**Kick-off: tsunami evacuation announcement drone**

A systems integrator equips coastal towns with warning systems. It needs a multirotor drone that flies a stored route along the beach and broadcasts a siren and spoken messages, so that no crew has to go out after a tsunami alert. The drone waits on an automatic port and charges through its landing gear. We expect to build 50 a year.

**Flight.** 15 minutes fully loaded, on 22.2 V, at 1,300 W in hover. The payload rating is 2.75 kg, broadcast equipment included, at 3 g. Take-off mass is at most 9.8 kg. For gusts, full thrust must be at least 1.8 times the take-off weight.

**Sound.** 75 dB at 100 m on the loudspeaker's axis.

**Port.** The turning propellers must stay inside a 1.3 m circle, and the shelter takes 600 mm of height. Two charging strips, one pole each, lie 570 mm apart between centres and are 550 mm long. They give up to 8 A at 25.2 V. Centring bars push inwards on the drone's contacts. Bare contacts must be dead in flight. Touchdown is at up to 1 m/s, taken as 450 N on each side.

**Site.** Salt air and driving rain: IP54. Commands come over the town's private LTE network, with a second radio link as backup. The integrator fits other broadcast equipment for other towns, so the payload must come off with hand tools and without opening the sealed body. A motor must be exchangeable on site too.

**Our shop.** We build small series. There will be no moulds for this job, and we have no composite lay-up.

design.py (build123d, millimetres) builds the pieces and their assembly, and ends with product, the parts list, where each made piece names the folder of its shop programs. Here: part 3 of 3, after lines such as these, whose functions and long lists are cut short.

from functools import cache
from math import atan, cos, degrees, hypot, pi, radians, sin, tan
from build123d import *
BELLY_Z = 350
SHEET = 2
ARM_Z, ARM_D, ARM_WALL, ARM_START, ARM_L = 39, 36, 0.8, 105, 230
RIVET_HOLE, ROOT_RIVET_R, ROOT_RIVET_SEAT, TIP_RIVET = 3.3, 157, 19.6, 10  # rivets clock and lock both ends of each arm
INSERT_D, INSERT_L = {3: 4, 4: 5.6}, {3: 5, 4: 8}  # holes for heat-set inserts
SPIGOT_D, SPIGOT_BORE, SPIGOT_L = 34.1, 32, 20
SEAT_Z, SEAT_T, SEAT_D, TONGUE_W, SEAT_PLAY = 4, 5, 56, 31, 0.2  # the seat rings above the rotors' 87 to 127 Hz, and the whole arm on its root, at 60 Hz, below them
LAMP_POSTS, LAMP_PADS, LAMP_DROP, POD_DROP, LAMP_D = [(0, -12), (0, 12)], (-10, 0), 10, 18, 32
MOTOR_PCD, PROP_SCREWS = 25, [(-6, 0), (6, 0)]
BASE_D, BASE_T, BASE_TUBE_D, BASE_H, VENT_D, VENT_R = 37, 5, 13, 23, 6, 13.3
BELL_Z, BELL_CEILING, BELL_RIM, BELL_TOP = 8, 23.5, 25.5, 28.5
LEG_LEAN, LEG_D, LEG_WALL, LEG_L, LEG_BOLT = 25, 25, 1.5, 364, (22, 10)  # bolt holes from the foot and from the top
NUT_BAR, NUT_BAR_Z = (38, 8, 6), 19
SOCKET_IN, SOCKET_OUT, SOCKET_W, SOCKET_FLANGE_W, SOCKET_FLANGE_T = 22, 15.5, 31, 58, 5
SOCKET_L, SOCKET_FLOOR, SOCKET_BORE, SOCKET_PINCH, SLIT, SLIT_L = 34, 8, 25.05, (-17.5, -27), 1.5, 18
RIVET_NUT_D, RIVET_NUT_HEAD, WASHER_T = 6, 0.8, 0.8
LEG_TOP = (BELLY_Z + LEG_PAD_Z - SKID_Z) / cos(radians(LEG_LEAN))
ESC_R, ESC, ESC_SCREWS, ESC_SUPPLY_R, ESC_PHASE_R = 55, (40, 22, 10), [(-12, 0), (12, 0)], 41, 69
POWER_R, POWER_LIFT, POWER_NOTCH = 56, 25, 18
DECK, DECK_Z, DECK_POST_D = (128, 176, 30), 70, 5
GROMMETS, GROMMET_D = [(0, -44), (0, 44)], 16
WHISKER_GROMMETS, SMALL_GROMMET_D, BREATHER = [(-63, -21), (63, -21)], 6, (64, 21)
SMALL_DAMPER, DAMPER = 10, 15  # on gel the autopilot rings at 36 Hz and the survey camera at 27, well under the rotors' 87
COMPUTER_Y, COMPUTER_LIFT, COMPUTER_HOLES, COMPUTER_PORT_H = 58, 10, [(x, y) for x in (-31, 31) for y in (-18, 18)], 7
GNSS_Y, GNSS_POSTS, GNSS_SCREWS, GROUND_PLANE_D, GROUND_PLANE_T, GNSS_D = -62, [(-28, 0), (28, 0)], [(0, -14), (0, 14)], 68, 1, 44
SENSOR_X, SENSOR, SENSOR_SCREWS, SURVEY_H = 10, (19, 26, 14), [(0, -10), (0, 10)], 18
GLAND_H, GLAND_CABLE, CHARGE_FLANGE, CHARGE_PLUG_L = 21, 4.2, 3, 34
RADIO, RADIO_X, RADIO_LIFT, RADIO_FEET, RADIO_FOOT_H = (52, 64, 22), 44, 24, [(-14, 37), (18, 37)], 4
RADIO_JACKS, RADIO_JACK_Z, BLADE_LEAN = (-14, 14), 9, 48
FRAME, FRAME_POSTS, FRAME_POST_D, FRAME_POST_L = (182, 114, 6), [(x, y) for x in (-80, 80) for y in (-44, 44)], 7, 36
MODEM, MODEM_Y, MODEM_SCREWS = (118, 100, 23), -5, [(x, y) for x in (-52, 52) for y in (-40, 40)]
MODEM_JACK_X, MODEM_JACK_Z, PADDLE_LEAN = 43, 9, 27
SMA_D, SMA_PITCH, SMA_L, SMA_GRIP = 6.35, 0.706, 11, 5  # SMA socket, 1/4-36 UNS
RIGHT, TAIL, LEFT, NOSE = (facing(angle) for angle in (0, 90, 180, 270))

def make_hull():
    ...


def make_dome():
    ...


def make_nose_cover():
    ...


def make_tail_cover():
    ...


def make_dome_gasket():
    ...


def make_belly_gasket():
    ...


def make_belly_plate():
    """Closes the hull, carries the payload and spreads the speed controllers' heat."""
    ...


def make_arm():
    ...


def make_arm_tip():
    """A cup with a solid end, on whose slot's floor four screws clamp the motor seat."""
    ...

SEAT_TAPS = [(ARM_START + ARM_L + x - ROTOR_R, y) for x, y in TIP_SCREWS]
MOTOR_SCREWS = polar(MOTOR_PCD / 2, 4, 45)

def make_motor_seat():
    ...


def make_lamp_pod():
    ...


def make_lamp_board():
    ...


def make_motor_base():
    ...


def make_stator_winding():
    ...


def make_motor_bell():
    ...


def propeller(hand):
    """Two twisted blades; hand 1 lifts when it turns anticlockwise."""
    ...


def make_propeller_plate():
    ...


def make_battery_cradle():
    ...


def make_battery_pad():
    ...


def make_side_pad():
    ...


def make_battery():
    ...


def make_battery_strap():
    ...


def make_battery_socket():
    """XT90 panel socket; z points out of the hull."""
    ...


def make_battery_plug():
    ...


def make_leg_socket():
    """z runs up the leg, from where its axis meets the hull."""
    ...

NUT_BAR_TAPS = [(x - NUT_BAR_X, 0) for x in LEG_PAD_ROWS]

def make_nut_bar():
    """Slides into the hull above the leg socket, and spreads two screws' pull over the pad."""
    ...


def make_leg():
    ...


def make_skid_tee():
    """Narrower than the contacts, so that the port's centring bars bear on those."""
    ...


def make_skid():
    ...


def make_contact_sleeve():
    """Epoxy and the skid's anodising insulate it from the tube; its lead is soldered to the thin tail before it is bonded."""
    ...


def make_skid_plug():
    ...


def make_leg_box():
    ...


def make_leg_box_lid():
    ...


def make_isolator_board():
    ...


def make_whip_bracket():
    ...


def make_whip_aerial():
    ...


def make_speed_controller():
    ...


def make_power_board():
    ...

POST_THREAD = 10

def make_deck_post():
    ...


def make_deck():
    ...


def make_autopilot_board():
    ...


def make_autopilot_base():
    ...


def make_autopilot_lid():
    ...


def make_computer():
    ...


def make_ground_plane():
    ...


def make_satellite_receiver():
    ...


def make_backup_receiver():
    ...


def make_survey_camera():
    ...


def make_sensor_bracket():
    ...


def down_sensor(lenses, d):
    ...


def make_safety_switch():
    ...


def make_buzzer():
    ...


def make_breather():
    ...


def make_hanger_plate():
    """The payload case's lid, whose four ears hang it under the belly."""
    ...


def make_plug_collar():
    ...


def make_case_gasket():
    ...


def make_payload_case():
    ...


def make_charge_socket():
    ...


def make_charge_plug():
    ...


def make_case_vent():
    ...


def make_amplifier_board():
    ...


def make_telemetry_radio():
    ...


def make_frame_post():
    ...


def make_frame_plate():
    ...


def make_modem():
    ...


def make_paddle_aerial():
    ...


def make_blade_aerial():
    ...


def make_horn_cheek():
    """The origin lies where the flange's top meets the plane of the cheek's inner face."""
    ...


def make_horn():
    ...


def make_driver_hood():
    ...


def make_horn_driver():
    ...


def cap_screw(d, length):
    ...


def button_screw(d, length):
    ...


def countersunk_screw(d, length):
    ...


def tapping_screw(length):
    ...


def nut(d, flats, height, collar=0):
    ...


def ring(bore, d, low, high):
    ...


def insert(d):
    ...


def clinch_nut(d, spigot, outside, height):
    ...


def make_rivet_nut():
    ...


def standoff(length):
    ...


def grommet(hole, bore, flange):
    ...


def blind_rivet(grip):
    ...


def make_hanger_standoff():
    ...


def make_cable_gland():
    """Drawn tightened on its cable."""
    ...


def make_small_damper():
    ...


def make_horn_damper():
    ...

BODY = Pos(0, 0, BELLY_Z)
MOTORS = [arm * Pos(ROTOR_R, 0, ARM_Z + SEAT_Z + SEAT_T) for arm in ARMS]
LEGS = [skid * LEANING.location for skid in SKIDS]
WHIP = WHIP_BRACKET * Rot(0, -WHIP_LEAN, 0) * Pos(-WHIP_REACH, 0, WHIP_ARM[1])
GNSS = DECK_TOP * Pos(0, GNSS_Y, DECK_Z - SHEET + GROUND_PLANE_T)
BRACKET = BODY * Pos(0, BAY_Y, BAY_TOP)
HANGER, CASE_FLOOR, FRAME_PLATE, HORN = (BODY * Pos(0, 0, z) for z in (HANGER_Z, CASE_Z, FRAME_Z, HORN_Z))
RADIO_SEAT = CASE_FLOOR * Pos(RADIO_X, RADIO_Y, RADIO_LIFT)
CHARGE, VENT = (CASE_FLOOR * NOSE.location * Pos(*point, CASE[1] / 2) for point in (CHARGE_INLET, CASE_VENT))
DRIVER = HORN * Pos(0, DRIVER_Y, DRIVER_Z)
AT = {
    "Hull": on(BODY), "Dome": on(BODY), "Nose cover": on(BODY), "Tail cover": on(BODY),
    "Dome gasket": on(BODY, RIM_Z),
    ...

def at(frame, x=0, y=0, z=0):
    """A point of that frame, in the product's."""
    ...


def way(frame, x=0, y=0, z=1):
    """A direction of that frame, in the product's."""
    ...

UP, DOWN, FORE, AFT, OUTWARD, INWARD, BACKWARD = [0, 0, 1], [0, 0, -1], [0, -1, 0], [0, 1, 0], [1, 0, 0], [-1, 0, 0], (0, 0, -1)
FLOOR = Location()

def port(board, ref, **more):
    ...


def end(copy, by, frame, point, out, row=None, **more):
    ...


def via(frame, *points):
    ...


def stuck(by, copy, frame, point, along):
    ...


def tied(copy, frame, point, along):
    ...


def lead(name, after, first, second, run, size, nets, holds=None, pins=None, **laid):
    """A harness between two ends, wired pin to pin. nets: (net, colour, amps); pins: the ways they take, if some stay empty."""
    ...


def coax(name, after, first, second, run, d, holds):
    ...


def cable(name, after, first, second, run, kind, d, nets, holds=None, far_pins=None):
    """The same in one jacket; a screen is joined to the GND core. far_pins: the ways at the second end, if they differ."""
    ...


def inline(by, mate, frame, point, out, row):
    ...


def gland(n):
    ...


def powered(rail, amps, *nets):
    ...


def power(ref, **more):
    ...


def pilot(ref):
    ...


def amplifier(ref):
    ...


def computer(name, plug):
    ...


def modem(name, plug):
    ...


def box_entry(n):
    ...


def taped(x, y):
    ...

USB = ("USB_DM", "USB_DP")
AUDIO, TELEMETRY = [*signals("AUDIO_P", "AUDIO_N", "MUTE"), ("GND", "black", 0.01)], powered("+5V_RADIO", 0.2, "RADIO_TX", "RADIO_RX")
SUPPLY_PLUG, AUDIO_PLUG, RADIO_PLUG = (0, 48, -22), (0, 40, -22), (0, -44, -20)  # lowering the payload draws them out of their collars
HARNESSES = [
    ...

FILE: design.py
    lead("Rangefinder", "Bracket screw-4", pilot("J7"), end("Rangefinder-1", "JST GH 4", BRACKET, (-SENSOR_X, -4, SHEET + SENSOR[2]), UP, OUTWARD),
         [90, *via(BODY, (-37, 9, 104), (-54, 18, 92), (-55, 40, 78)), "deck", 155, *via(BODY, (-48, 95, 76), (-8, 130, 71), (-2, 144, 70), (-2, 154, 70), (-7, 162, 62))], "AWG28", powered("+5V_AUX", 0.08, "RANGE_TX", "RANGE_RX"), {"deck": taped(-57, 60)}, cover="twisted"),
    lead("Satellite", "Mast screw-4", end("Satellite receiver-1", "JST GH 8", GNSS, (0, GNSS_D / 2 + 1, 4), AFT, OUTWARD), pilot("J3"),
         [95, *via(BODY, (-4, -10, 144), (-14, 17, 120))], "AWG28", powered("+5V_GNSS", 0.1, "GNSS_TX", "GNSS_RX", "SCL", "SDA"), pins=(1, 2, 3, 4, 5, 8)),
    lead("Telemetry", "Deck screw-6", pilot("J5"), inline("JST SM 4", "Payload telemetry.a", BODY, RADIO_PLUG, UP, OUTWARD),
         [145, *via(BODY, (0, -28, 106), (0, -41, 90), (0, -43, 70), (0, -44, 20))], "AWG28", TELEMETRY, cover="twisted"),
    lead("Payload telemetry", "Radio screw-2", inline("JST SM 4", "Telemetry.b", BODY, RADIO_PLUG, DOWN, OUTWARD), end("Telemetry radio-1", "JST GH 4", RADIO_SEAT, (-RADIO[0] / 2, 10, 12), INWARD, AFT),
         [135, *via(BODY, (-10, -44, -41), (-42, -40, -30), (-46, -24, -26), (-10, -18, -28))], "AWG28", TELEMETRY, cover="twisted"),
    lead("Payload outlet", "Power board screw-4", power("J3"), inline("XT30 2", "Payload supply.a", BODY, SUPPLY_PLUG, UP, OUTWARD),
         [90, *via(BODY, (0, 31, 39), (5, 40, 46), (5, 50, 36), (0, 47, 10))], "AWG16", powered("VPAY", 8)[::-1]),
    lead("Payload supply", "Amplifier screw-4", inline("XT30 2", "Payload outlet.b", BODY, SUPPLY_PLUG, DOWN, OUTWARD), amplifier("J1"),
         [120, *via(BODY, (10, 46, -41), (42, 40, -48), (47, 10, -52), (38, -5, -52))], "AWG16", powered("VPAY", 8)[::-1]),
    cable("Audio", "Computer screw-8", computer("audio", "JST GH 4"), inline("JST SM 4", "Payload audio.a", BODY, AUDIO_PLUG, UP, OUTWARD),
          [135, *via(BODY, (-2, 96, 114), (-4, 115, 92), (-4, 98, 60)), "post", 90, *via(BODY, (-4, 47, 40), (0, 41, 4))], "4x0.08 screened cable", 3.2, AUDIO,
          {"post": stuck("tape", "Deck post-1", BODY, (-4.3, 74, 54), FORE)}),
    cable("Payload audio", "Amplifier screw-4", inline("JST SM 4", "Audio.b", BODY, AUDIO_PLUG, DOWN, OUTWARD), amplifier("J2"),
          [175, *via(BODY, (-6, 40, -51), (-22, 40, -58), (-50, 36, -54), (-66, 12, -38), (-58, -14, -27))], "4x0.08 screened cable", 3.2, AUDIO),
    cable("Modem data", "Pinch screw-2", computer("modem", "JST GH 4") | {"fitted_in_place": True}, modem("usb", "M8 4"),
          [185, *via(BODY, (-20, 100, 116), (-24, 125, 90), (-24, 126, 30)), "gland", 215, *via(BODY, (-45, 112, -36), (-85, 60, -18), (-112, 22, -12)), "leg", 190,
           *via(BODY, (-112, 40, -52), (-90, 85, -72), (-66, 102, -86))], "screened USB cable", GLAND_CABLE, powered("+5V_PC", 0.01, *USB),
          {"gland": gland(1), "leg": tied("Leg-2", LEGS[1], (0, -LEG_D / 2 - 2.3, LEG_TOP - 58), UP)}),
    cable("Modem supply", "Horn screw-4", amplifier("J5") | {"fitted_in_place": True, "after": "Amplifier screw-4"}, modem("supply", "M8 3"),
          [58, "gland", 73, *via(BODY, (4, 101, -67))], "2x0.25 cable", GLAND_CABLE, powered("VMODEM", 0.3), {"gland": gland(3)}, far_pins=(1, 3)),  # three-way M8, IEC 61076-2-104: plus on 1, minus on 3
    cable("Horn", "Horn screw-4", amplifier("J4") | {"fitted_in_place": True, "after": "Amplifier screw-4"}, end("Horn driver-1", "lead", DRIVER, (0, 33, 7.5), AFT, OUTWARD, pitch=2.4),
          [51, "gland", 185, *via(BODY, (-27, 99, -62), (-24, 84, -82), (-21, 64, -88)), "frame", 120, *via(BODY, (-16, 68, -124), (-6, 88, -140), (0, 72, -151.5))], "2x0.25 cable", GLAND_CABLE,
          [("HORN_N", "black", 2), ("HORN_P", "red", 2)], {"gland": gland(2), "frame": stuck("tape", "Frame plate-1", FRAME_PLATE, (-20, FRAME[1] / 2 + 2.3, 1), DOWN)}),
    lead("Charge inlet", "Amplifier screw-4", end("Charge socket-1", "lead", CHARGE, (0, 0, -12), BACKWARD, AFT, pitch=4), amplifier("J3"),
         [52, at(BODY, 50, -30, -52)], "AWG16", powered("VPAY", 8)[::-1]),
    {"name": "Charge", "after": "Charge plug-1",
     "ends": {"case": end("Charge socket-1", "M12 power 2", CHARGE, (0, 0, CHARGE_FLANGE + CHARGE_PLUG_L), UP, INWARD, drawn="Charge plug-1"),
              "plus": port("Isolator board-2", "J2"), "minus": port("Isolator board-1", "J1")},
     "holds": {"left": tied("Leg-2", FLOOR, (-160, -14.2, 280), INWARD), "right": tied("Leg-1", FLOOR, (158, -14.2, 285), OUTWARD)},
     "runs": [["case", 315, *via(FLOOR, (50, -110, 288), (28, -108, 258), (-5, -103, 232), (-38, -99, 222), (-72, -93, 236), (-112, -52, 264)),
               "left", 232, *via(FLOOR, (-188, -12, 268), (-228, -4, 230), (-263, 4, 184)), *box_entry(2), "plus"],
              ["case", 265, *via(FLOOR, (62, -109, 288), (80, -92, 262), (100, -68, 228), (116, -52, 214), (126, -42, 229), (112, -34, 255), (114, -25, 276), (135, -16, 287)),
               "right", 232, *via(FLOOR, (187, -14, 271), (227, -12, 235), (263, -10, 190)), *box_entry(1), "minus"]],
     "wires": [["CHARGE_OUT>VPAY", "plus.1", "case.2", "AWG16 silicone red", 8], ["GND>CHARGE_IN", "case.1", "minus.1", "AWG16 silicone black", 8]]},
    coax("Whip", "Whip nut-1", end("Whip aerial-1", "lead", WHIP, (0, 2.5, -18.5), AFT), end("Telemetry radio-1", "SMA", RADIO_SEAT, (RADIO_JACKS[0], -RADIO[1] / 2 - SMA_L, RADIO_JACK_Z), FORE),
         [120, *via(FLOOR, (182, 24, 131), (208, 28, 146), (210, 17, 172)), "leg", 355, *via(FLOOR, (182, 18, 224), (157, 6, 235), (152, -32, 219), (127, -64, 208), (103, -86, 226), (97, -98, 255), (80, -114, 288), (56, -118, 312), (35, -104, 319))], 1.8,
         {"leg": tied("Leg-1", LEGS[0], (0, LEG_D / 2 + 1, 205), UP)}),
]


# ---- Order of assembly


def each(piece, first=1, last=None):
    return [f"{piece}-{n}" for n in range(first, (last or len(AT[piece])) + 1)]


def put(copies, direction=None, travel=30):
    step = {"put": [copies] if isinstance(copies, str) else copies}
    return step | {"from": direction, "travel": travel} if direction else step

def fit(piece, travel, first=1, last=None, local=(0, 0, 1)):
    """Steps that bring copies in along their own axes, those of one direction together."""
    steps = {}
    for name in each(piece, first, last):
        steps.setdefault(tuple(way(AT[piece][int(name.rpartition("-")[2]) - 1], *local)), []).append(name)
    return [put(names, list(direction), travel) for direction, names in steps.items()]


def group(name, *steps):
    return {"group": name, "steps": list(steps)}


def motor_steps(n):
    """Motor and seat go into the arm as one, and come out so for service."""
    return [
        group(f"motor {n}", put(f"Motor seat-{n}"), put([f"{piece}-{n}" for piece in ("Motor base", "Stator winding", "Motor bell")], UP), *fit("Motor screw", 15, 4 * n - 3, 4 * n)),
        put(f"@motor {n}", way(MOTORS[n - 1], *OUTWARD), 40),
    ]


def skid_steps(n):
    return [
        group(f"skid {n}", put(f"Skid-{n}"), *fit("Contact sleeve", 30, 2 * n - 1, 2 * n), *fit("Rivet nut", 15, 2 * n - 1, 2 * n), *fit("Skid plug", 20, 2 * n - 1, 2 * n),
              put(f"Skid tee-{n}", UP), *fit("Leg washer", 10, 2 * n + 7, 2 * n + 8), *fit("Tee screw", 20, 2 * n - 1, 2 * n)),
        put(f"@skid {n}", way(LEGS[n - 1], *BACKWARD), 60),
    ]


ORDER = [
    put("Hull-1"), *fit("Hull insert", 10), *fit("Nut bar", 45, local=OUTWARD), *fit("Grommet", 10, 3, 10),
    # the rivets are set in the wet epoxy, and the six tips cure screwed to the blades of one level jig
    *fit("Arm", 120), *fit("Root rivet", 20), *fit("Arm tip", 30, local=OUTWARD), *fit("Tip rivet", 15),
    *fit("Battery socket", 30), *fit("Inlet screw", 15), *fit("Safety switch", 25), *fit("Buzzer", 25), *fit("Cable gland", 15, 1, 1),
    *[{"put": [name], "path": [first, [0, -50, 0], [0, 0, 100]]} for name, first in (("Panel nut-1", [0, 0, 60]), ("Gland nut-1", [0, 0, 60]), ("Panel nut-2", [60, 0, 0]))],
    group("belly", put("Belly plate-1"), *fit("Hanger standoff", 15), *fit("Belly gasket", 10), *fit("Breather", 10), *fit("Grommet", 10, 1, 2), *fit("Small grommet", 10, 1, 2), *fit("Speed controller", 20), *fit("Controller screw", 15),
          *fit("Power board spacer", 20), *fit("Deck post", 20, 1, 2), *fit("Post foot screw", 15), *fit("Power board", 60), *fit("Power board screw", 15)),
    put("@belly", DOWN, 90), *fit("Belly screw", 15),
    *[step for n in range(1, 7) for step in motor_steps(n)], *fit("Seat screw", 30), *fit("Lamp standoff", 15), *fit("Lamp board", 15), *fit("Pod standoff", 15),
    group("deck", put("Deck-1"), *fit("Small damper", 15, 1, 4), *fit("Damper nut", 10), *fit("Computer spacer", 15), *fit("Computer screw", 15, 1, 4),
          *fit("Deck post", 15, 3, 4), *fit("Mast screw", 15, 1, 2), *fit("Backup receiver", 15),
          *fit("Autopilot base", 15), *fit("Autopilot board", 15), *fit("Autopilot lid", 15), *fit("Autopilot screw", 25)),
    put("@deck", UP, 120), *fit("Deck screw", 15), *fit("Computer", 100), *fit("Computer screw", 15, 5, 8),
    *fit("Small damper", 15, 5, 8), {"put": ["Survey camera-1"], "path": [[0, 0, 18], [0, -70, 0]]}, *fit("Camera screw", 10),
    group("down sensors", put("Sensor bracket-1"), *fit("Landing camera", 15), *fit("Rangefinder", 15), *fit("Sensor screw", 10)),
    {"put": ["@down sensors"], "path": [[0, 0, 15], [0, 70, 0]]}, *fit("Bracket screw", 10),
    group("satellite", put("Ground plane-1"), *fit("Satellite receiver", 15), *fit("Receiver screw", 10)), put("@satellite", UP, 40), *fit("Mast screw", 15, 3, 4),
    *fit("Lamp pod", 45, local=BACKWARD), *fit("Pod screw", 15),
    put(each("Leg socket"), DOWN), *fit("Socket screw", 20),
    group("hanger", put("Hanger plate-1"), *fit("Hanger nut", 10), *fit("Plug collar", 10)),
    group("case", put("Payload case-1"), *fit("Case insert", 10), put(each("Frame post"), DOWN), *fit("Frame screw", 60, 1, 4),
          *fit("Charge socket", 15), *fit("Case vent", 15), *fit("Cable gland", 15, 2, 3),
          *[{"put": names, "path": [[0, y, 0], [0, 0, 60]]} for names, y in ((["Panel nut-3"], 14), (["Panel nut-4"], 8), (each("Gland nut", 2, 3), -10))],
          *fit("Amplifier board", 60), *fit("Amplifier screw", 15), {"put": ["Telemetry radio-1"], "path": [[0, 16, 0], [0, 0, 40]]}, *fit("Jack nut", 15), *fit("Radio screw", 15),
          *fit("Case gasket", 10), put("@hanger", UP), *fit("Case screw", 60)),
    put("@case", DOWN, 45), *fit("Hanger screw", 12),
    group("frame", put("Frame plate-1"), *fit("Modem", 20), *fit("Modem screw", 10), put(each("Horn damper"), DOWN), *fit("Damper screw", 10, 1, 4)),
    put("@frame", DOWN, 40), *fit("Frame screw", 15, 5, 8), put(each("Horn cheek"), DOWN), *fit("Damper screw", 10, 5, 8),
    group("loudspeaker", put("Horn-1"), *fit("Horn insert", 10), *fit("Horn driver", 20), *fit("Driver screw", 15), *fit("Driver hood", 70), *fit("Hood screw", 15)),
    put("@loudspeaker", DOWN, 130), *fit("Horn screw", 15), *fit("Paddle aerial", 15), *fit("Blade aerial", 15),
    *fit("Leg", 40, local=BACKWARD), *fit("Leg washer", 20, 1, 4), *fit("Leg bolt", 45, 1, 2), *fit("Leg nut", 15, 1, 2), *fit("Pinch screw", 35),
    put("Whip bracket-1", way(LEGS[0], *BACKWARD), 170), *[put(f"Leg box-{n}", way(LEGS[n - 1], *BACKWARD), 140) for n in (1, 2)], *fit("Collar screw", 20),
    *skid_steps(1), *skid_steps(2), *fit("Leg washer", 10, 5, 8), *fit("Leg bolt", 45, 3, 4), *fit("Leg nut", 15, 3, 4),
    *fit("Whip aerial", 20), *fit("Whip washer", 14), *fit("Whip nut", 12), *fit("Isolator board", 30), *fit("Isolator screw", 15),
    *fit("Small grommet", 8, 3, 6), *fit("Charge plug", 15), *fit("Leg box lid", 15), *fit("Lid screw", 15),
    put("Nose cover-1", FORE, 60), put("Tail cover-1", AFT, 60), *fit("Cover screw", 40),
    *fit("Dome gasket", 60), *fit("Dome", 60), *fit("Dome end screw", 35), *fit("Dome side screw", 35),
    *fit("Battery cradle", 80), *fit("Cradle screw", 12), *fit("Battery pad", 80), *fit("Side pad", 20), *fit("Battery", 90),
    {"put": each("Battery strap"), "in_place": "wound"}, *fit("Battery plug", 15),
    *fit("Propeller anticlockwise", 20), *fit("Propeller clockwise", 20), *fit("Propeller plate", 15), *fit("Propeller screw", 20),
]


# ---- Pieces, as made or bought

def made(name, material, finish, **more):
    return {name: {"folder": name.lower().replace(" ", "_"), "material": material, "finish": finish, **more}}


def unit(description, material, finish, grams, **more):
    return {"bought": description, "material": material, "finish": finish, "grams": grams, **more}


def threads(points, d, start, end, male=False, pitch=None, plane=Plane.XY):
    pitch = pitch or {2: 0.4, 3: 0.5, 4: 0.7, 6: 1}[d]
    return [{"male": male, "d": d, "pitch": pitch, "from": list(plane.from_local_coords((*point, start))), "to": list(plane.from_local_coords((*point, end)))} for point in points]


def standard(size, *names, finish="stainless steel"):
    return {name: {"bought": size, "material": "stainless steel 316", "finish": finish} for name in names}


def locked(size, *names, **look):
    """Machine screws carry a nylon patch, as the whole aircraft shakes."""
    return standard(f"{size} with locking patch", *names, **look)


CENTRE = [(0, 0)]
MOTOR = "brushless outrunner motor 58 x 28, 400 KV, 25.2 V 30 A, 24 slots and 28 poles, balanced, two sealed ball bearings"
GLAND = "nylon dome gland M12 x 1.5 for cables of 3 to 6.5, IP68"
RIVET = "sealed closed-end blind rivet 3.2 x 8, dome head, aluminium, grip 1.6 to 3.2"
ALLOY, SHEET_ALLOY = "aluminium 6061-T6", "aluminium 5052-H32"
BLACK, PAINT, ANODISED = "#2a2a2c plastic", "#2c2c30 paint", "black anodised"

PIECES = {
    **made("Hull", "PA12", PAINT), **made("Dome", "PA12", PAINT), **made("Nose cover", "PA12", PAINT), **made("Tail cover", "PA12", PAINT),
    **made("Dome gasket", "foam", "black rubber"), **made("Belly gasket", "foam", "black rubber"), **made("Belly plate", SHEET_ALLOY, ANODISED),
    **made("Arm", ALLOY, ANODISED), **made("Arm tip", ALLOY, ANODISED),
    **made("Motor seat", ALLOY, ANODISED, threads=threads(SEAT_TAPS + LAMP_POSTS, 3, 0, SEAT_T)),
    **made("Propeller plate", SHEET_ALLOY, ANODISED),
    **made("Lamp pod", "PC", "#3c4244 translucent plastic"), **made("Lamp board", "FR4", "green"),
    **made("Battery cradle", "PA12", BLACK), **made("Battery pad", "foam", "black rubber"), **made("Side pad", "foam", "black rubber"),
    **made("Leg socket", ALLOY, ANODISED, threads=threads([SOCKET_PINCH], 4, -SLIT / 2, -SOCKET_W / 2, plane=Plane.XZ)),
    **made("Leg", ALLOY, ANODISED), **made("Skid tee", ALLOY, ANODISED), **made("Skid", ALLOY, "aluminium"),
    **made("Nut bar", ALLOY, ANODISED, threads=threads(NUT_BAR_TAPS, 4, 0, NUT_BAR[2])),
    **made("Contact sleeve", "brass C360", "nickel"), **made("Skid plug", "ABS", BLACK),
    **made("Leg box", "PA12", BLACK), **made("Leg box lid", "PA12", BLACK), **made("Isolator board", "FR4", "green"), **made("Whip bracket", "PA12", BLACK),
    **made("Power board", "FR4", "green"), **made("Deck", "phenolic laminate", BLACK),
    **made("Deck post", ALLOY, "red anodised", threads=threads(CENTRE, 3, 0, POST_THREAD) + threads(CENTRE, 3, DECK_Z - SHEET, DECK_Z - SHEET - POST_THREAD)),
    **made("Autopilot base", "PA12", "dark grey plastic"), **made("Autopilot board", "FR4", "green"), **made("Autopilot lid", "PA12", "dark grey plastic"),
    **made("Ground plane", SHEET_ALLOY, "aluminium"), **made("Sensor bracket", SHEET_ALLOY, ANODISED),
    **made("Hanger plate", SHEET_ALLOY, ANODISED), **made("Payload case", "PA12", BLACK), **made("Amplifier board", "FR4", "green"),
    **made("Case gasket", "foam", "black rubber"), **made("Plug collar", "foam", "black rubber"),
    **made("Frame post", ALLOY, ANODISED, threads=threads(CENTRE, 4, 0, POST_THREAD) + threads(CENTRE, 4, FRAME_POST_L, FRAME_POST_L - POST_THREAD)),
    **made("Frame plate", SHEET_ALLOY, ANODISED), **made("Horn cheek", SHEET_ALLOY, ANODISED),
    **made("Horn", "PA12", "#1c1c22 plastic"), **made("Driver hood", "PA12", "#8e8d88 paint"),

    "Motor base": unit(MOTOR, "aluminium", "gold anodised", 20, threads=threads(MOTOR_SCREWS, 3, 0, BASE_T)),
    "Stator winding": unit(MOTOR, "copper on silicon steel", "copper", 63),
    "Motor bell": unit(MOTOR, "aluminium and steel", ANODISED, 52, threads=threads(PROP_SCREWS, 3, BELL_TOP, BELL_CEILING)),
    "Root rivet": unit(RIVET, "aluminium", ANODISED, 0.34, set=True), "Tip rivet": unit(RIVET, "aluminium", ANODISED, 0.34, set=True),
    "Propeller anticlockwise": unit("carbon propeller 15 x 5 inch, anticlockwise", "carbon fibre", BLACK, 25),
    "Propeller clockwise": unit("carbon propeller 15 x 5 inch, clockwise", "carbon fibre", BLACK, 25),
    "Speed controller": unit("sensorless brushless speed controller 25.2 V 40 A, PWM input, on a heat spreader", "aluminium", "dark red plastic", 20, threads=threads(ESC_SCREWS, 3, 0, 4.8)),
    "Battery": unit("lithium polymer battery pack 6S 22.2 V 9 Ah 15C, with balancer, protection and thermistor", "lithium polymer", "#303032 plastic", 1226),
    "Battery strap": unit("hook-and-loop battery strap 22 x 350", "fabric", "#18181a fabric", 7),
    "Battery socket": unit("XT90 panel socket with leads, 90 A", "PA6", BLACK, 9), "Battery plug": unit("XT90-S anti-spark plug, 90 A", "PA6", "#d9b25a plastic", 10),
    "Computer": unit("companion computer module on a 72 x 46 carrier with heat sink, 5 V 6 W", "aluminium", "dark grey plastic", 48),
    "Satellite receiver": unit("GNSS receiver with compass, 44 x 14, 5 V 0.5 W", "ABS", BLACK, 30, threads=threads(GNSS_SCREWS, 3, 0, 5)),
    "Backup receiver": unit("2.4 GHz S.BUS receiver with two whisker aerials and a foam tape pad, 5 V 0.4 W", "ABS", "grey plastic", 7),
    "Survey camera": unit("weatherproof USB survey camera, HD and thermal, 5 V 2 W", "aluminium", ANODISED, 70),
    "Landing camera": unit("weatherproof USB landing camera module, 5 V 0.8 W", "aluminium", ANODISED, 12, threads=threads(SENSOR_SCREWS, 2, 0, 5)),
    "Rangefinder": unit("weatherproof laser rangefinder module 12 m, serial, 5 V 0.4 W", "aluminium", ANODISED, 10, threads=threads(SENSOR_SCREWS, 2, 0, 5)),
    "Safety switch": unit("sealed panel push button 12 mm, latching, two poles, 2 A", "aluminium", ANODISED, 6, threads=threads(CENTRE, 12, 0, -13, True, 0.75)),
    "Buzzer": unit("sealed panel buzzer 12 mm, 5 V 20 mA", "aluminium", ANODISED, 5, threads=threads(CENTRE, 12, 0, -13, True, 0.75)),
    "Breather": unit("self-adhesive vent 14 mm, ePTFE membrane on a polyester ring", "PET", "white plastic", 0.1),
    "Panel nut": unit("panel nut M12 x 0.75", "brass", "nickel", 1.2, threads=threads(CENTRE, 12, 0, 2.5, pitch=0.75)),
    "Telemetry radio": unit("920 MHz telemetry radio with two SMA sockets, 5 V 1 W", "aluminium", ANODISED, 75,
                            threads=threads([(x, RADIO_JACK_Z) for x in RADIO_JACKS], SMA_D, RADIO[1] / 2 + 0.5, RADIO[1] / 2 + SMA_L, True, SMA_PITCH, NOSE)),
    "Jack nut": unit("SMA sealing nut 1/4-36, with a silicone ring", "brass", "nickel", 0.5, threads=threads(CENTRE, SMA_D, 0, 2.5, pitch=SMA_PITCH)),
    "Cable gland": unit(GLAND, "PA6", BLACK, 3.9, threads=threads(CENTRE, 12, 0, -7, True, 1.5)), "Gland nut": unit("gland locknut M12 x 1.5", "PA6", BLACK, 1, threads=threads(CENTRE, 12, 0, 5, pitch=1.5)),
    "Case vent": unit("screw-in membrane vent M12 x 0.75, IP67", "PA6", "grey plastic", 1.5, threads=threads(CENTRE, 12, 0, -7, True, 0.75)),
    "Charge socket": unit("sealed M12 power panel socket with leads, two poles, 63 V 12 A, IP67", "PA6", BLACK, 5,
                          threads=threads(CENTRE, 12, 0, -7, True, 0.75) + threads(CENTRE, 12, CHARGE_FLANGE, CHARGE_FLANGE + 7, True, 1)),
    "Charge plug": unit("sealed M12 power plug, two poles, 63 V 12 A, IP67", "PA6", "#8c1c2c plastic", 10, threads=threads(CENTRE, 12, 0, 8, pitch=1)),
    "Modem": unit("weatherproof LTE modem, M8 sockets for USB and supply, two SMA sockets, 9 to 30 V 6 W", "aluminium", ANODISED, 210,
                  threads=threads(MODEM_SCREWS, 3, 0, 5) + threads([(x, MODEM_JACK_Z) for x in (-MODEM_JACK_X, MODEM_JACK_X)], SMA_D, MODEM[1] / 2 + 3, MODEM[1] / 2 + SMA_L, True, SMA_PITCH, NOSE)),
    "Paddle aerial": unit("LTE paddle antenna, SMA swivel", "ABS", BLACK, 22, threads=threads(CENTRE, SMA_D, 0, SMA_GRIP, pitch=SMA_PITCH)),
    "Blade aerial": unit("920 MHz blade antenna, SMA swivel", "ABS", BLACK, 14, threads=threads(CENTRE, SMA_D, 0, SMA_GRIP, pitch=SMA_PITCH)),
    "Whip aerial": unit("920 MHz whip antenna, M6 stud, with coax lead", "brass", BLACK, 14, threads=threads(CENTRE, 6, 0, -17, True)),
    "Horn driver": unit("loudspeaker compression driver 8 ohm 30 W, 108 dB at 1 W and 1 m, shielded neodymium magnet", "steel", "dark grey paint", 520),
    "Small damper": unit("silicone gel mount 8 x 10 M3, stud and tapped hole, 0.5 N/mm", "steel and silicone rubber", "pale blue rubber", 1.6, threads=threads(CENTRE, 3, 0, -6, True) + threads(CENTRE, 3, SMALL_DAMPER, SMALL_DAMPER - 3.6)),
    "Horn damper": unit("fail-safe rubber buffer mount 15 x 15 M4, two tapped holes", "steel and rubber", "black rubber", 7, threads=threads(CENTRE, 4, 0, 4.8) + threads(CENTRE, 4, DAMPER, DAMPER - 4.8)),
    "Grommet": unit("rubber membrane grommet for a 16 mm hole, 2 mm panel", "rubber", "black rubber", 1.4, flexible=True),  # its membrane closes round the wires, and is drawn open
    "Small grommet": unit("rubber grommet for a 6 mm hole, 6 x 3, 2 mm panel", "rubber", "black rubber", 0.3, flexible=True),
    "Lamp standoff": unit("male-female hexagon standoff M3 x 10 + 6, aluminium", "aluminium", "aluminium", 0.7, threads=threads(CENTRE, 3, 0, -6, True) + threads(CENTRE, 3, LAMP_DROP, LAMP_DROP - 6)),
    "Pod standoff": unit("male-female hexagon standoff M3 x 18 + 6, aluminium", "aluminium", "aluminium", 1.3, threads=threads(CENTRE, 3, 0, -6, True) + threads(CENTRE, 3, POD_DROP, POD_DROP - 6)),
    "Power board spacer": unit("aluminium round spacer M3 x 25, threaded, outside 6", "aluminium", "aluminium", 1.5, threads=threads(CENTRE, 3, 0, POWER_LIFT)),
    "Computer spacer": unit("aluminium round spacer M3 x 10, threaded, outside 6", "aluminium", "aluminium", 0.6, threads=threads(CENTRE, 3, 0, COMPUTER_LIFT)),
    "Hanger standoff": unit("blind self-clinching standoff M4 x 12, for a 7.2 hole", "stainless steel 303", "stainless steel", 2.7, threads=threads(CENTRE, 4, 0, 7)),
    "Rivet nut": unit("blind rivet nut M4, flat head, sheet 0.5-3, aluminium", "aluminium", "aluminium", 0.5, threads=threads(CENTRE, 4, RIVET_NUT_HEAD, -9)),
    "Hull insert": {"bought": "INSERT M3x5"}, "Case insert": {"bought": "INSERT M3x5"},
    "Horn insert": unit("heat-set threaded insert M4 x 8, 6.3 over the knurl, for a 5.6 hole", "brass", "brass", 1, threads=threads(CENTRE, 4, 0, -INSERT_L[4])),
    "Hanger nut": {"bought": "CLINCH M3"},
    **locked("ISO4762 M2x6", "Sensor screw"),
    **locked("ISO4762 M3x8", "Radio screw"), **locked("ISO4762 M3x10", "Motor screw", "Case screw"),
    **locked("ISO4762 M3x12", "Propeller screw", finish="blackened steel"), **locked("ISO4762 M3x12", "Seat screw"),
    **locked("ISO4762 M4x10", "Driver screw"), **locked("ISO4762 M4x16", "Tee screw"), **locked("ISO4762 M4x16", "Socket screw"),
    **locked("ISO4762 M4x30", "Pinch screw", finish="blackened steel"), **standard("ISO4762 M4x40", "Leg bolt"),
    **locked("ISO7380 M3x5", "Camera screw", "Receiver screw"),
    **locked("ISO7380 M3x6", "Controller screw", "Power board screw", "Computer screw", "Bracket screw", "Amplifier screw", "Modem screw", "Pod screw"),
    **locked("ISO7380 M3x8", "Belly screw", "Post foot screw", "Deck screw", "Mast screw", "Inlet screw"),
    **locked("ISO7380 M3x10", "Cover screw"), **locked("ISO7380 M3x16", "Dome side screw", "Autopilot screw"), **locked("ISO7380 M3x25", "Dome end screw"),
    **locked("ISO7380 M4x6", "Damper screw"), **locked("ISO7380 M4x8", "Horn screw", "Hanger screw"), **locked("ISO7380 M4x10", "Frame screw"),
    **locked("ISO10642 M3x8", "Cradle screw"),
    **standard("TAPPING 2.9x9.5", "Isolator screw", "Lid screw", "Hood screw"), **standard("TAPPING 2.9x16", "Collar screw"),
    **standard("ISO4032 M3", "Damper nut"), **standard("ISO10511 M4", "Leg nut"), **standard("ISO7089 M4", "Leg washer"),
    **standard("ISO4032 M6", "Whip nut", finish="blackened steel"), **standard("ISO7089 M6", "Whip washer", finish="blackened steel"),
}


def pairs(piece, host, join):
    """Joins each copy to the copy of the host that it belongs to."""
    share = len(AT[piece]) // len(AT[host])
    return [[name, f"{host}-{k // share + 1}", join] for k, name in enumerate(each(piece))]


def rotor(n):
    propeller_copy = f"Propeller {'anticlockwise' if n % 2 else 'clockwise'}-{(n + 1) // 2}"
    return [f"Motor bell-{n}", propeller_copy, f"Propeller plate-{n}", *each("Propeller screw", 2 * n - 1, 2 * n)]


def spin(turns):
    """So many turns of each rotor, each in its own direction."""
    return {f"rotor {n}": 360 * count * (1 if n % 2 else -1) for n, count in enumerate(turns, 1)}


def placed(name, piece):
    return [place * piece for place in AT[name]]


if __name__ == "__main__":
    assembly = Compound(children=[
        *placed("Hull", make_hull()),  # Hull
        *placed("Dome", make_dome()),  # Dome
        *placed("Nose cover", make_nose_cover()),  # Nose cover
        *placed("Tail cover", make_tail_cover()),  # Tail cover
        *placed("Dome gasket", make_dome_gasket()),  # Dome gasket
        *placed("Hull insert", insert(3)),  # Hull insert
        *placed("Dome end screw", button_screw(3, 25)),  # Dome end screw
        *placed("Dome side screw", button_screw(3, 16)),  # Dome side screw
        *placed("Cover screw", button_screw(3, 10)),  # Cover screw
        *placed("Arm", make_arm()),  # Arm
        *placed("Arm tip", make_arm_tip()),  # Arm tip
        *placed("Root rivet", blind_rivet(ROOT_RIVET_SEAT - ARM_D / 2 + ARM_WALL)),  # Root rivet
        *placed("Tip rivet", blind_rivet((ARM_D - SPIGOT_BORE) / 2)),  # Tip rivet
        *placed("Motor seat", make_motor_seat()),  # Motor seat
        *placed("Seat screw", cap_screw(3, 12)),  # Seat screw
        *placed("Motor base", make_motor_base()),  # Motor base
        *placed("Stator winding", make_stator_winding()),  # Stator winding
        *placed("Motor bell", make_motor_bell()),  # Motor bell
        *placed("Motor screw", cap_screw(3, 10)),  # Motor screw
        *placed("Propeller anticlockwise", propeller(1)),  # Propeller anticlockwise
        *placed("Propeller clockwise", propeller(-1)),  # Propeller clockwise
        *placed("Propeller plate", make_propeller_plate()),  # Propeller plate
        *placed("Propeller screw", cap_screw(3, 12)),  # Propeller screw
        *placed("Lamp standoff", standoff(LAMP_DROP)),  # Lamp standoff
        *placed("Lamp board", make_lamp_board()),  # Lamp board
        *placed("Pod standoff", standoff(POD_DROP)),  # Pod standoff
        *placed("Lamp pod", make_lamp_pod()),  # Lamp pod
        *placed("Pod screw", button_screw(3, 6)),  # Pod screw
        *placed("Belly plate", make_belly_plate()),  # Belly plate
        *placed("Belly gasket", make_belly_gasket()),  # Belly gasket
        *placed("Breather", make_breather()),  # Breather
        *placed("Belly screw", button_screw(3, 8)),  # Belly screw
        *placed("Grommet", grommet(GROMMET_D, 12, 21)),  # Grommet
        *placed("Small grommet", grommet(SMALL_GROMMET_D, 3, 9)),  # Small grommet
        *placed("Speed controller", make_speed_controller()),  # Speed controller
        *placed("Controller screw", button_screw(3, 6)),  # Controller screw
        *placed("Power board spacer", ring(3, 6, 0, POWER_LIFT)),  # Power board spacer
        *placed("Power board", make_power_board()),  # Power board
        *placed("Power board screw", button_screw(3, 6)),  # Power board screw
        *placed("Deck post", make_deck_post()),  # Deck post
        *placed("Post foot screw", button_screw(3, 8)),  # Post foot screw
        *placed("Deck", make_deck()),  # Deck
        *placed("Deck screw", button_screw(3, 8)),  # Deck screw
        *placed("Small damper", make_small_damper()),  # Small damper
        *placed("Damper nut", nut(3, 5.5, 2.4)),  # Damper nut
        *placed("Autopilot base", make_autopilot_base()),  # Autopilot base
        *placed("Autopilot board", make_autopilot_board()),  # Autopilot board
        *placed("Autopilot lid", make_autopilot_lid()),  # Autopilot lid
        *placed("Autopilot screw", button_screw(3, 16)),  # Autopilot screw
        *placed("Computer", make_computer()),  # Computer
        *placed("Computer spacer", ring(3, 6, 0, COMPUTER_LIFT)),  # Computer spacer
        *placed("Computer screw", button_screw(3, 6)),  # Computer screw
        *placed("Ground plane", make_ground_plane()),  # Ground plane
        *placed("Satellite receiver", make_satellite_receiver()),  # Satellite receiver
        *placed("Mast screw", button_screw(3, 8)),  # Mast screw
        *placed("Receiver screw", button_screw(3, 5)),  # Receiver screw
        *placed("Backup receiver", make_backup_receiver()),  # Backup receiver
        *placed("Survey camera", make_survey_camera()),  # Survey camera
        *placed("Camera screw", button_screw(3, 5)),  # Camera screw
        *placed("Sensor bracket", make_sensor_bracket()),  # Sensor bracket
        *placed("Landing camera", down_sensor(CENTRE, 12)),  # Landing camera
        *placed("Rangefinder", down_sensor([(-3, 0), (3, 0)], 5.5)),  # Rangefinder
        *placed("Sensor screw", cap_screw(2, 6)),  # Sensor screw
        *placed("Bracket screw", button_screw(3, 6)),  # Bracket screw
        *placed("Safety switch", make_safety_switch()),  # Safety switch
        *placed("Buzzer", make_buzzer()),  # Buzzer
        *placed("Panel nut", nut(12, 14, 2.5)),  # Panel nut
        *placed("Cable gland", make_cable_gland()),  # Cable gland
        *placed("Gland nut", nut(12, 18, 5)),  # Gland nut
        *placed("Battery cradle", make_battery_cradle()),  # Battery cradle
        *placed("Cradle screw", countersunk_screw(3, 8)),  # Cradle screw
        *placed("Battery pad", make_battery_pad()),  # Battery pad
        *placed("Side pad", make_side_pad()),  # Side pad
        *placed("Battery", make_battery()),  # Battery
        *placed("Battery strap", make_battery_strap()),  # Battery strap
        *placed("Battery socket", make_battery_socket()),  # Battery socket
        *placed("Battery plug", make_battery_plug()),  # Battery plug
        *placed("Inlet screw", button_screw(3, 8)),  # Inlet screw
        *placed("Leg socket", make_leg_socket()),  # Leg socket
        *placed("Nut bar", make_nut_bar()),  # Nut bar
        *placed("Socket screw", cap_screw(4, 16)),  # Socket screw
        *placed("Leg", make_leg()),  # Leg
        *placed("Pinch screw", cap_screw(4, 30)),  # Pinch screw
        *placed("Leg bolt", cap_screw(4, 40)),  # Leg bolt
        *placed("Leg nut", nut(4, 7, 3.2, 5)),  # Leg nut
        *placed("Leg washer", ring(4.3, 9, 0, WASHER_T)),  # Leg washer
        *placed("Skid tee", make_skid_tee()),  # Skid tee
        *placed("Skid", make_skid()),  # Skid
        *placed("Rivet nut", make_rivet_nut()),  # Rivet nut
        *placed("Tee screw", cap_screw(4, 16)),  # Tee screw
        *placed("Contact sleeve", make_contact_sleeve()),  # Contact sleeve
        *placed("Skid plug", make_skid_plug()),  # Skid plug
        *placed("Leg box", make_leg_box()),  # Leg box
        *placed("Isolator board", make_isolator_board()),  # Isolator board
        *placed("Isolator screw", tapping_screw(9.5)),  # Isolator screw
        *placed("Leg box lid", make_leg_box_lid()),  # Leg box lid
        *placed("Lid screw", tapping_screw(9.5)),  # Lid screw
        *placed("Collar screw", tapping_screw(16)),  # Collar screw
        *placed("Whip bracket", make_whip_bracket()),  # Whip bracket
        *placed("Whip aerial", make_whip_aerial()),  # Whip aerial
        *placed("Whip washer", ring(6.4, 12, 0, 1.6)),  # Whip washer
        *placed("Whip nut", nut(6, 10, 5.2)),  # Whip nut
        *placed("Hanger plate", make_hanger_plate()),  # Hanger plate
        *placed("Hanger standoff", make_hanger_standoff()),  # Hanger standoff
        *placed("Hanger screw", button_screw(4, 8)),  # Hanger screw
        *placed("Hanger nut", clinch_nut(3, 4.2, 6.3, 1.5)),  # Hanger nut
        *placed("Telemetry radio", make_telemetry_radio()),  # Telemetry radio
        *placed("Radio screw", cap_screw(3, 8)),  # Radio screw
        *placed("Payload case", make_payload_case()),  # Payload case
        *placed("Case gasket", make_case_gasket()),  # Case gasket
        *placed("Plug collar", make_plug_collar()),  # Plug collar
        *placed("Jack nut", nut(SMA_D, 9, 2.5)),  # Jack nut
        *placed("Charge socket", make_charge_socket()),  # Charge socket
        *placed("Charge plug", make_charge_plug()),  # Charge plug
        *placed("Case vent", make_case_vent()),  # Case vent
        *placed("Case screw", cap_screw(3, 10)),  # Case screw
        *placed("Case insert", insert(3)),  # Case insert
        *placed("Amplifier board", make_amplifier_board()),  # Amplifier board
        *placed("Amplifier screw", button_screw(3, 6)),  # Amplifier screw
        *placed("Frame post", make_frame_post()),  # Frame post
        *placed("Frame screw", button_screw(4, 10)),  # Frame screw
        *placed("Frame plate", make_frame_plate()),  # Frame plate
        *placed("Modem", make_modem()),  # Modem
        *placed("Modem screw", button_screw(3, 6)),  # Modem screw
        *placed("Horn damper", make_horn_damper()),  # Horn damper
        *placed("Damper screw", button_screw(4, 6)),  # Damper screw
        *placed("Horn cheek", make_horn_cheek()),  # Horn cheek
        *placed("Horn", make_horn()),  # Horn
        *placed("Driver hood", make_driver_hood()),  # Driver hood
        *placed("Horn driver", make_horn_driver()),  # Horn driver
        *placed("Horn insert", insert(4)),  # Horn insert
        *placed("Driver screw", cap_screw(4, 10)),  # Driver screw
        *placed("Hood screw", tapping_screw(9.5)),  # Hood screw
        *placed("Horn screw", button_screw(4, 8)),  # Horn screw
        *placed("Paddle aerial", make_paddle_aerial()),  # Paddle aerial
        *placed("Blade aerial", make_blade_aerial()),  # Blade aerial
    ])

    product = {
        "name": "Tsunami evacuation announcement drone",
        "yearly": 50,
        "pieces": PIECES,
        "bodies": {"airframe": ["Hull-1"], **{f"rotor {n}": rotor(n) for n in range(1, 7)}},
        "joins": [
            # Knurled inserts are melted in, and clinch parts squeezed into the sheet until their heads lie flush; all are drawn at the size of their holes
            *pairs("Hull insert", "Hull", "press"), *pairs("Case insert", "Payload case", "press"), *pairs("Horn insert", "Horn", "press"),
            *pairs("Hanger standoff", "Belly plate", "press"), *pairs("Hanger nut", "Hanger plate", "press"),
            *pairs("Rivet nut", "Skid", "crimp"),  # set in sealant; they bulge behind the wall
            *pairs("Arm", "Hull", "glue"), *pairs("Arm tip", "Arm", "glue"), *pairs("Root rivet", "Arm", "stake"), *pairs("Tip rivet", "Arm tip", "stake"),
            *pairs("Skid plug", "Skid", "glue"), *pairs("Contact sleeve", "Skid", "glue"),
            *pairs("Case gasket", "Payload case", "glue"), *pairs("Plug collar", "Hanger plate", "glue"),
            *pairs("Dome gasket", "Hull", "glue"), *pairs("Belly gasket", "Belly plate", "glue"), *pairs("Breather", "Belly plate", "glue"),
            *pairs("Backup receiver", "Deck", "glue"), *pairs("Battery pad", "Battery cradle", "glue"), *pairs("Side pad", "Battery cradle", "glue"),
            *pairs("Battery socket", "Hull", "glue"),  # a bed of silicone that seals; the screws hold it
            *pairs("Battery plug", "Battery socket", "press"),  # its sprung contacts grip, and a hand pulls it out
            *pairs("Battery strap", "Battery", "tie"), *pairs("Battery strap", "Battery cradle", "tie"),  # drawn tight and closed by hook and loop
            *pairs("Leg socket", "Leg", "clamp"), *pairs("Leg box", "Leg", "clamp"), ["Whip bracket-1", "Leg-1", "clamp"],
            # Studs and plain nuts take a drop of threadlocker, which is not listed
        ],
        "joints": [{"name": f"rotor {n}", "type": "hinge", "on": "airframe", "moves": f"rotor {n}", "at": list((motor * Pos(0, 0, BASE_H / 2)).position), "axis": UP} for n, motor in enumerate(MOTORS, 1)],
        # 400 rpm/V is 0.024 N m an ampere: 15 A without end, 30 A at the peak
        # A propeller lifts 16 N at 5200 rpm for 0.29 N m in hover, and 34 N at 7600 rpm for 0.63 N m: 2.1 times the weight
        "drives": [{"joint": f"rotor {n}", "by": [f"Stator winding-{n}", f"Motor bell-{n}"], "rated": 0.35, "peak": 0.7, "speed": 45600, "brake": False} for n in range(1, 7)],
        "tools": [{"on": "Belly plate-1", "at": [0, 0, BELLY_Z], "payload_kg": 2.75}],  # the rating of the face, most of which the loudspeaker stack already takes
        "balances": True,
        "harnesses": HARNESSES,
        "order": ORDER,
        "show": [
            {"light": True, "seconds": 0.5},
            {"move": spin([1] * 6), "seconds": 1},
            {"move": spin([5] * 6), "seconds": 1.2, "steady": True},
            {"move": spin([8, 8, 9, 10, 10, 9]), "seconds": 1.2, "steady": True},
            {"move": spin([13, 11, 14, 13, 15, 12]), "seconds": 1.2, "steady": True},
            {"move": spin([17, 15, 18, 17, 19, 16]), "seconds": 1.2, "steady": True},
        ],
        # 6830 g is the airframe with both batteries and the wiring; the 2400 g of broadcast and charging gear is an estimate
        "spec": {"grams": 6830 + 2400, "size": [None, None, 526], "volts": 22.2, "watts": 1300, "run_hours": 0.25, "ip": 54,
                 # full thrust on a front, a side and a rear arm; the rated payload at 3 g; a touchdown at 1 m/s, twice the automatic landing's speed
                 "loads": [*[{"on": f"Motor seat-{n}", "newtons": 34, "way": UP} for n in (2, 3, 4)], {"on": "Hanger plate-1", "newtons": 81, "way": DOWN},
                           *[{"on": f"Skid tee-{n}", "newtons": 450, "way": UP} for n in (1, 2)]]},
    }
